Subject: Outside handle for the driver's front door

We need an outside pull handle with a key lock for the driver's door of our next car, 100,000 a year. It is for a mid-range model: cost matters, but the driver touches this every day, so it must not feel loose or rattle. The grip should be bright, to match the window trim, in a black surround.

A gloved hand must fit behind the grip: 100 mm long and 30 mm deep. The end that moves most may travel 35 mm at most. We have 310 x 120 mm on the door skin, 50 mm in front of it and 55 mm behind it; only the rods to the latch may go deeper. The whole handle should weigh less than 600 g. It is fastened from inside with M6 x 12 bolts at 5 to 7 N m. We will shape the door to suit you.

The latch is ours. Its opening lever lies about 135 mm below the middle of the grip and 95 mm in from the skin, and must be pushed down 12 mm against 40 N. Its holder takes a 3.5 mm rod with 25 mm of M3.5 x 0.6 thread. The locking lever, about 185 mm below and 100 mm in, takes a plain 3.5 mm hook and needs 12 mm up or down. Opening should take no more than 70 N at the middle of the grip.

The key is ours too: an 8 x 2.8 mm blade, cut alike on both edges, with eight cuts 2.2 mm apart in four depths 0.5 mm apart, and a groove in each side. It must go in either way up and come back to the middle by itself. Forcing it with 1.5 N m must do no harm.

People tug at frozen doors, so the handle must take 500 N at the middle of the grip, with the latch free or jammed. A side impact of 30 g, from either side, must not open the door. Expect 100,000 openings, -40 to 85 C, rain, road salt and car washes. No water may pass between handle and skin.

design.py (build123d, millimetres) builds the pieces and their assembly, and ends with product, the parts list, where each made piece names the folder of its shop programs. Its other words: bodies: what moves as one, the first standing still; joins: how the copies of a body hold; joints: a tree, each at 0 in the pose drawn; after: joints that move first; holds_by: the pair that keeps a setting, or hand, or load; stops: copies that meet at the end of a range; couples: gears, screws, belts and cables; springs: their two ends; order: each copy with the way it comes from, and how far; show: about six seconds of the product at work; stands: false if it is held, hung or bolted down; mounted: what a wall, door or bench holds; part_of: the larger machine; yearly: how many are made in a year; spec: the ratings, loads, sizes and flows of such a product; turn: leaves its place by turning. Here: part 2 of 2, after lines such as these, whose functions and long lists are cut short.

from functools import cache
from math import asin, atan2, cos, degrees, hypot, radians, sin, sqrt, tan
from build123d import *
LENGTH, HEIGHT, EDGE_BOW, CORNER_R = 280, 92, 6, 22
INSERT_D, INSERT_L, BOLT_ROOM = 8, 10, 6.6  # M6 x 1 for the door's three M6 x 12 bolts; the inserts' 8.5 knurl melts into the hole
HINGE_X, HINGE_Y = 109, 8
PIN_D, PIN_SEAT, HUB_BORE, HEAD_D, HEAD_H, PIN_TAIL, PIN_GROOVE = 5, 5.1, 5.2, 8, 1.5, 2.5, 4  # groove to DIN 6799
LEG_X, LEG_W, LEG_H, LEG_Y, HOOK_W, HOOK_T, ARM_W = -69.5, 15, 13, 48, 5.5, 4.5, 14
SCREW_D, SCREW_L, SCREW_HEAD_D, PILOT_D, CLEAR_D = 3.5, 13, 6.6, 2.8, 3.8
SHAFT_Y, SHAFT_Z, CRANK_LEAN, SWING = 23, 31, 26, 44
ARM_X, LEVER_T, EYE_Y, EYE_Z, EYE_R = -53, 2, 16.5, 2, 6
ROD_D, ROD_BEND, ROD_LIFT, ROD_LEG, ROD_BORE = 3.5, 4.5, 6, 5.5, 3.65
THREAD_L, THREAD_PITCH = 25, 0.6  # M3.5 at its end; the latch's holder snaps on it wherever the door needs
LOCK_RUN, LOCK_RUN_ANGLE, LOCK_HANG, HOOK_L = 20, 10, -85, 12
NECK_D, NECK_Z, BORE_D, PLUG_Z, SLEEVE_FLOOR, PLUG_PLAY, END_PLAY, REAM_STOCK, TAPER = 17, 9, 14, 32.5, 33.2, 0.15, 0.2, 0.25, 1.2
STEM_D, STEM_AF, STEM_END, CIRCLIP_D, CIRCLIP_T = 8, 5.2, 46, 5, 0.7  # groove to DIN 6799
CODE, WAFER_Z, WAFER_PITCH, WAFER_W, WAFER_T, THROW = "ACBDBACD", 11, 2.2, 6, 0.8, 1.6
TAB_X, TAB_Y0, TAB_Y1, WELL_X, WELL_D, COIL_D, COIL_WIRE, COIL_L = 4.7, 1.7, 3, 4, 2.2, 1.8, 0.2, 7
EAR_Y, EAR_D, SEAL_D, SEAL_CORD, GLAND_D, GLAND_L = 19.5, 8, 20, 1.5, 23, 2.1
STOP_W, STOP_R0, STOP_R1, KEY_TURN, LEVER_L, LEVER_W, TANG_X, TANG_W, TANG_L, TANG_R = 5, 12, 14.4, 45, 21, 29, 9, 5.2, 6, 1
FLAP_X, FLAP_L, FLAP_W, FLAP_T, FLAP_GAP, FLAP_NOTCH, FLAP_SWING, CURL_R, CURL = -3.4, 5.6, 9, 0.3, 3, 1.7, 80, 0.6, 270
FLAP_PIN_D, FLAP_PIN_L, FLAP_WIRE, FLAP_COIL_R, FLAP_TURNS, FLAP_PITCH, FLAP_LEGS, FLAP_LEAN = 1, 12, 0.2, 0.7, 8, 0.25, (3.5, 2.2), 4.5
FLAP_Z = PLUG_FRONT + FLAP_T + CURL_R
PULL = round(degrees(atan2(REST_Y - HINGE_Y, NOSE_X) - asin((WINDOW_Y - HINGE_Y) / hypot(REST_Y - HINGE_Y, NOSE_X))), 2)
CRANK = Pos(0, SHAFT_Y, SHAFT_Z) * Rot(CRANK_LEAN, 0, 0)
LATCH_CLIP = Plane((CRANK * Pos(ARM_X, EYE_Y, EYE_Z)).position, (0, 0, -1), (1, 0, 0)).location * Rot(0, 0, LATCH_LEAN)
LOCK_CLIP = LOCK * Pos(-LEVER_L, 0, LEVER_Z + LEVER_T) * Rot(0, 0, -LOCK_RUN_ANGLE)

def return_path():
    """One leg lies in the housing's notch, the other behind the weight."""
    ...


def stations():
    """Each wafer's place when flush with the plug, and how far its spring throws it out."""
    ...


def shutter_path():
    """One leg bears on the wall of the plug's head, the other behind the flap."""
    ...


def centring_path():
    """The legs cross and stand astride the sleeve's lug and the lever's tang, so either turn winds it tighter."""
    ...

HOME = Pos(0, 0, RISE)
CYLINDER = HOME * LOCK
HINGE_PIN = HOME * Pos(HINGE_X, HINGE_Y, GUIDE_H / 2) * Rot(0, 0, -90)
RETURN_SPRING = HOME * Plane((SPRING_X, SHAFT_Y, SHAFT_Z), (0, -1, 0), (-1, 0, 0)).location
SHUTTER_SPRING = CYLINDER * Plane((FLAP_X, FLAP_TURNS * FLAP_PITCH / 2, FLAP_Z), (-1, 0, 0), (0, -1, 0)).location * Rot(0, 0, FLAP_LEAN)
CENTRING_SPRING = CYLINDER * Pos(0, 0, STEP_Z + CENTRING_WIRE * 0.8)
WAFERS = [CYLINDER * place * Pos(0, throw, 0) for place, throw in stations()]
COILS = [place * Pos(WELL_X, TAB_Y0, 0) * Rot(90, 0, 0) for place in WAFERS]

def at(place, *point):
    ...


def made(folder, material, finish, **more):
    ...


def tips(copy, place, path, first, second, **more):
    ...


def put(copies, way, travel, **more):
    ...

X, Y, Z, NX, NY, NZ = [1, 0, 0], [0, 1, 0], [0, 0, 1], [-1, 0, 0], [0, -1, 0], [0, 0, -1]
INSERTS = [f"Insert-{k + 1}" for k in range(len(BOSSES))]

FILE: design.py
TUMBLERS = [(f"wafer {k + 1}", f"Wafer {cut}-{CODE[:k + 1].count(cut)}", Z if k % 2 else NZ, round(throw, 2)) for k, (cut, (_, throw)) in enumerate(zip(CODE, stations()))]
# What the vehicle's key does as it goes in
KEY_IN = {"shutter": FLAP_SWING, **{name: -throw for name, _, _, throw in TUMBLERS}}

product = {
    "name": "Outer car door handle with key cylinder",
    "yearly": 100000,
    "part_of": "car door",
    "stands": False,
    "mounted": ["Housing-1"],

    "pieces": {  # the zinc is ZP5, the foam closed-cell EPDM, the rods hard-drawn wire
        "Housing": made("housing", "PA6-GF30", "#262626 plastic"),
        "Gasket": made("gasket", "foam", "black rubber"),
        "Pad": made("pad", "rubber EPDM", "black rubber"),
        "Grip shell": made("grip_shell", "PC-ABS", "chrome"),
        "Grip core": made("grip_core", "PA6-GF30", "#262626 plastic"),
        "Hinge pin": made("hinge_pin", "cold-heading steel C10C", "zinc steel"),
        "Crank": made("crank", "zinc", "#7f877e zinc"),
        "Crank shaft": made("crank_shaft", "cold-heading steel C10C", "zinc steel"),
        "Return spring": made("return_spring", "spring steel", "#2b2b2b zinc"),
        "Rod clip": made("rod_clip", "acetal (POM)", "#58b98e plastic", flexible=True),
        "Latch rod": made("latch_rod", "steel C45", "#a8976a zinc"),
        "Lock rod": made("lock_rod", "steel C45", "#3a3436 zinc"),
        "Sleeve": made("sleeve", "zinc", "zinc"),
        "Plug": made("plug", "zinc", "zinc"),
        "Face cap": made("face_cap", "stainless steel 304", "stainless steel", set=True),
        "Shutter": made("shutter", "stainless steel 304", "stainless steel"),
        "Shutter spring": made("shutter_spring", "stainless spring steel 301", "stainless steel"),
        **{f"Wafer {cut}": made(f"wafer_{cut.lower()}", "brass C260", "brass") for cut in "ABCD"},
        "Wafer spring": made("wafer_spring", "stainless spring steel 301", "stainless steel"),
        "Centring spring": made("centring_spring", "spring steel", "#2b2b2b zinc"),
        "Key lever": made("key_lever", "steel DC01", "zinc steel"),
        "Insert": {"bought": f"knurled heat-set insert M6 x {INSERT_L} for a hole of {INSERT_D}", "material": "brass", "finish": "brass",
                   "threads": [{"male": False, "d": 6, "pitch": 1, "from": [0, 0, 0], "to": [0, 0, -INSERT_L]}]},
        "Grip screw": {"bought": f"TAPPING {SCREW_D}x{SCREW_L}"},
        "Lock screw": {"bought": f"TAPPING {SCREW_D}x{SCREW_L}"},
        "Seal": {"bought": f"ORING {SEAL_D}x{SEAL_CORD}"},
        "Shutter pin": {"bought": f"ISO2338 {FLAP_PIN_D}x{FLAP_PIN_L}", "finish": "stainless steel"},
        "E-clip": {"bought": f"DIN6799 {CIRCLIP_D}", "finish": "zinc flake"},
        "Pin clip": {"bought": f"DIN6799 {PIN_GROOVE}", "finish": "zinc steel"},
    },
    "bodies": {
        "housing": ["Housing-1"],
        "grip": ["Grip core-1", "Grip shell-1", "Grip screw-1", "Grip screw-2"],
        "crank": ["Crank-1"],
        "latch rod": ["Rod clip-1", "Latch rod-1"],
        "plug": ["Plug-1", "Face cap-1", "Shutter pin-1", "Shutter spring-1", "Key lever-1", "E-clip-1", *[f"Wafer spring-{k + 1}" for k in range(len(CODE))]],
        "shutter": ["Shutter-1"],
        "lock rod": ["Rod clip-2", "Lock rod-1"],
        **{name: [copy] for name, copy, _, _ in TUMBLERS},
    },
    "joins": [
        *[[copy, "Housing-1", "glue"] for copy in ("Gasket-1", "Pad-1", "Pad-2")],
        *[[copy, "Housing-1", "press"] for copy in INSERTS],  # knurled and melted in
        ["Pin clip-1", "Hinge pin-1", "snap"], ["Pin clip-2", "Crank shaft-1", "snap"],
        ["Face cap-1", "Plug-1", "crimp"], ["E-clip-1", "Plug-1", "snap"],
        ["Latch rod-1", "Rod clip-1", "snap"], ["Lock rod-1", "Rod clip-2", "snap"],
    ],
    "joints": [
        {"name": "pull", "type": "hinge", "on": "housing", "moves": "grip", "at": at(HOME, HINGE_X, HINGE_Y, 0), "axis": Z, "range": [0, PULL]},
        {"name": "crank", "type": "hinge", "on": "housing", "moves": "crank", "at": at(HOME * CRANK, LEG_X, 0, 0), "axis": NX, "range": [0, SWING + 1]},
        # The snug clips only keep the loose rods from rattling; in the door the latch guides their far ends
        {"name": "latch rod", "type": "hinge", "on": "crank", "moves": "latch rod", "at": at(HOME * LATCH_CLIP), "axis": X, "range": [0, 74], "after": {"pull": PULL}, "holds_by": ["Rod clip-1", "Crank-1"]},
        {"name": "key", "type": "hinge", "on": "housing", "moves": "plug", "at": at(CYLINDER, 0, 0, PLUG_Z), "axis": Y, "range": [-KEY_TURN, KEY_TURN], "after": KEY_IN},
        {"name": "shutter", "type": "hinge", "on": "plug", "moves": "shutter", "at": at(CYLINDER, FLAP_X, 0, FLAP_Z), "axis": Z, "range": [0, FLAP_SWING]},
        {"name": "lock rod", "type": "hinge", "on": "plug", "moves": "lock rod", "at": at(HOME * LOCK_CLIP), "axis": NY, "holds_by": ["Rod clip-2", "Key lever-1"]},
        *[{"name": name, "type": "slide", "on": "plug", "moves": name, "at": at(place), "axis": way, "range": [-2 * throw, 0]} for (name, _, way, throw), place in zip(TUMBLERS, WAFERS)],
    ],
    "couples": [{"follows": "crank", "drive": "pull", "ratio": (SWING + 0.5) / PULL, "between": ["Crank-1", "Grip core-1"]}],
    "stops": [
        {"joint": "pull", "at": 0, "between": ["Grip core-1", "Pad-1"]},
        {"joint": "pull", "at": PULL, "between": ["Grip core-1", "Housing-1"]},
        {"joint": "shutter", "at": 0, "between": ["Shutter-1", "Face cap-1"]},
        {"joint": "shutter", "at": FLAP_SWING, "between": ["Shutter-1", "Plug-1"]},
        *[{"joint": "key", "at": end, "between": ["Key lever-1", "Sleeve-1"]} for end in (-KEY_TURN, KEY_TURN)],
        *[{"joint": name, "at": end, "between": [copy, "Sleeve-1"]} for name, copy, _, throw in TUMBLERS for end in (-2 * throw, 0)],
    ],
    "springs": [
        tips("Return spring-1", RETURN_SPRING, return_path(), "housing", "crank"),
        tips("Shutter spring-1", SHUTTER_SPRING, shutter_path(), "plug", "shutter"),
        tips("Centring spring-1", CENTRING_SPRING, centring_path(), "housing", "plug", window=True),
        *[{"copy": f"Wafer spring-{k + 1}", "from": ["plug", at(place, 0, 0, COIL_L)], "to": [TUMBLERS[k][0], at(place)]} for k, place in enumerate(COILS)],
    ],
    "order": [  # the torsion springs are wound to their preload as they go in
        {"put": ["Housing-1"]},
        put(", ".join(INSERTS), Y, 15),
        put("Pad-1, Pad-2", NY, 10),
        put("Gasket-1", Y, 35),
        {"group": "grip", "steps": [{"put": ["Grip shell-1"]}, put("Grip core-1", Y, 35), put("Grip screw-1, Grip screw-2", Y, 70)]},
        {"put": ["@grip"], "turn": {"at": at(HINGE_PIN), "axis": Z, "angle": PULL - 0.3}, "path": [[0.8 - HOOK_W, 0, 0], [0, -60, 0]]},
        put("Hinge pin-1", Z, 50), put("Pin clip-1", Y, 15),
        {"group": "crank", "steps": [
            {"put": ["Crank-1"]}, put("Return spring-1", NX, 45), put("Rod clip-1", X, 10),
            put("Latch rod-1", X, 15, turn={"at": at(HOME * LATCH_CLIP), "axis": X, "angle": -33})]},
        {"put": ["@crank"], "path": [[0, 0, 15], [0, 40, 0]]},
        put("Crank shaft-1", NX, 110), put("Pin clip-2", NZ, 12),
        {"group": "plug", "steps": [
            {"put": ["Plug-1"]},
            {"group": "shutter", "steps": [{"put": ["Shutter-1"]}, put("Shutter spring-1", Y, 5), put("Shutter pin-1", Z, 15)]},
            put("@shutter", NY, 10), put("Face cap-1", NY, 10),
            *[step for k, (_, copy, way, _) in enumerate(TUMBLERS) for step in (put(f"Wafer spring-{k + 1}", way, 15), put(copy, way, 20))]]},
        {"group": "cylinder", "steps": [
            {"put": ["Sleeve-1"]}, put("@plug", NY, 45), put("Centring spring-1", Y, 15), put("Key lever-1", Y, 15), put("E-clip-1", Z, 15), put("Seal-1", NY, 20)]},
        put("@cylinder", Y, 60),
        put("Lock screw-1, Lock screw-2", Y, 45),
        put("Rod clip-2", Y, 10),
        put("Lock rod-1", Y, 20, turn={"at": at(HOME * LOCK_CLIP), "axis": NY, "angle": 45}),
    ],
    "show": [
        {"move": {"pull": PULL, "latch rod": SWING}, "seconds": 1.2},
        {"move": {"pull": 0, "latch rod": 0}, "seconds": 0.8},
        {"move": {**KEY_IN, "lock rod": LOCK_HANG}, "seconds": 0.8},
        *[{"move": {"key": turn, "lock rod": LOCK_HANG + turn}, "seconds": 0.9} for turn in (KEY_TURN, -KEY_TURN, 0)],
        {"move": dict.fromkeys([*KEY_IN, "lock rod"], 0), "seconds": 0.8},
    ],

    "spec": {
        "size": [LENGTH, None, None], "grams": 490, "mates": [*[[copy, "M6"] for copy in INSERTS], ["Latch rod-1", f"M{ROD_D}x{THREAD_PITCH}"]],
        "loads": [{"joint": "pull", "newtons": 500}, {"on": "Key lever-1", "newtons": round(1500 / LEVER_L), "way": NZ, "at": at(HOME * LOCK_CLIP)}],  # a key forced with 1.5 N m
        "work": [{"drive": "pull", "by": "hand", "out": "crank", "travel": SWING, "newtons": 40 * EYE_Y}],  # N mm, for 40 N at the latch rod
    },
}
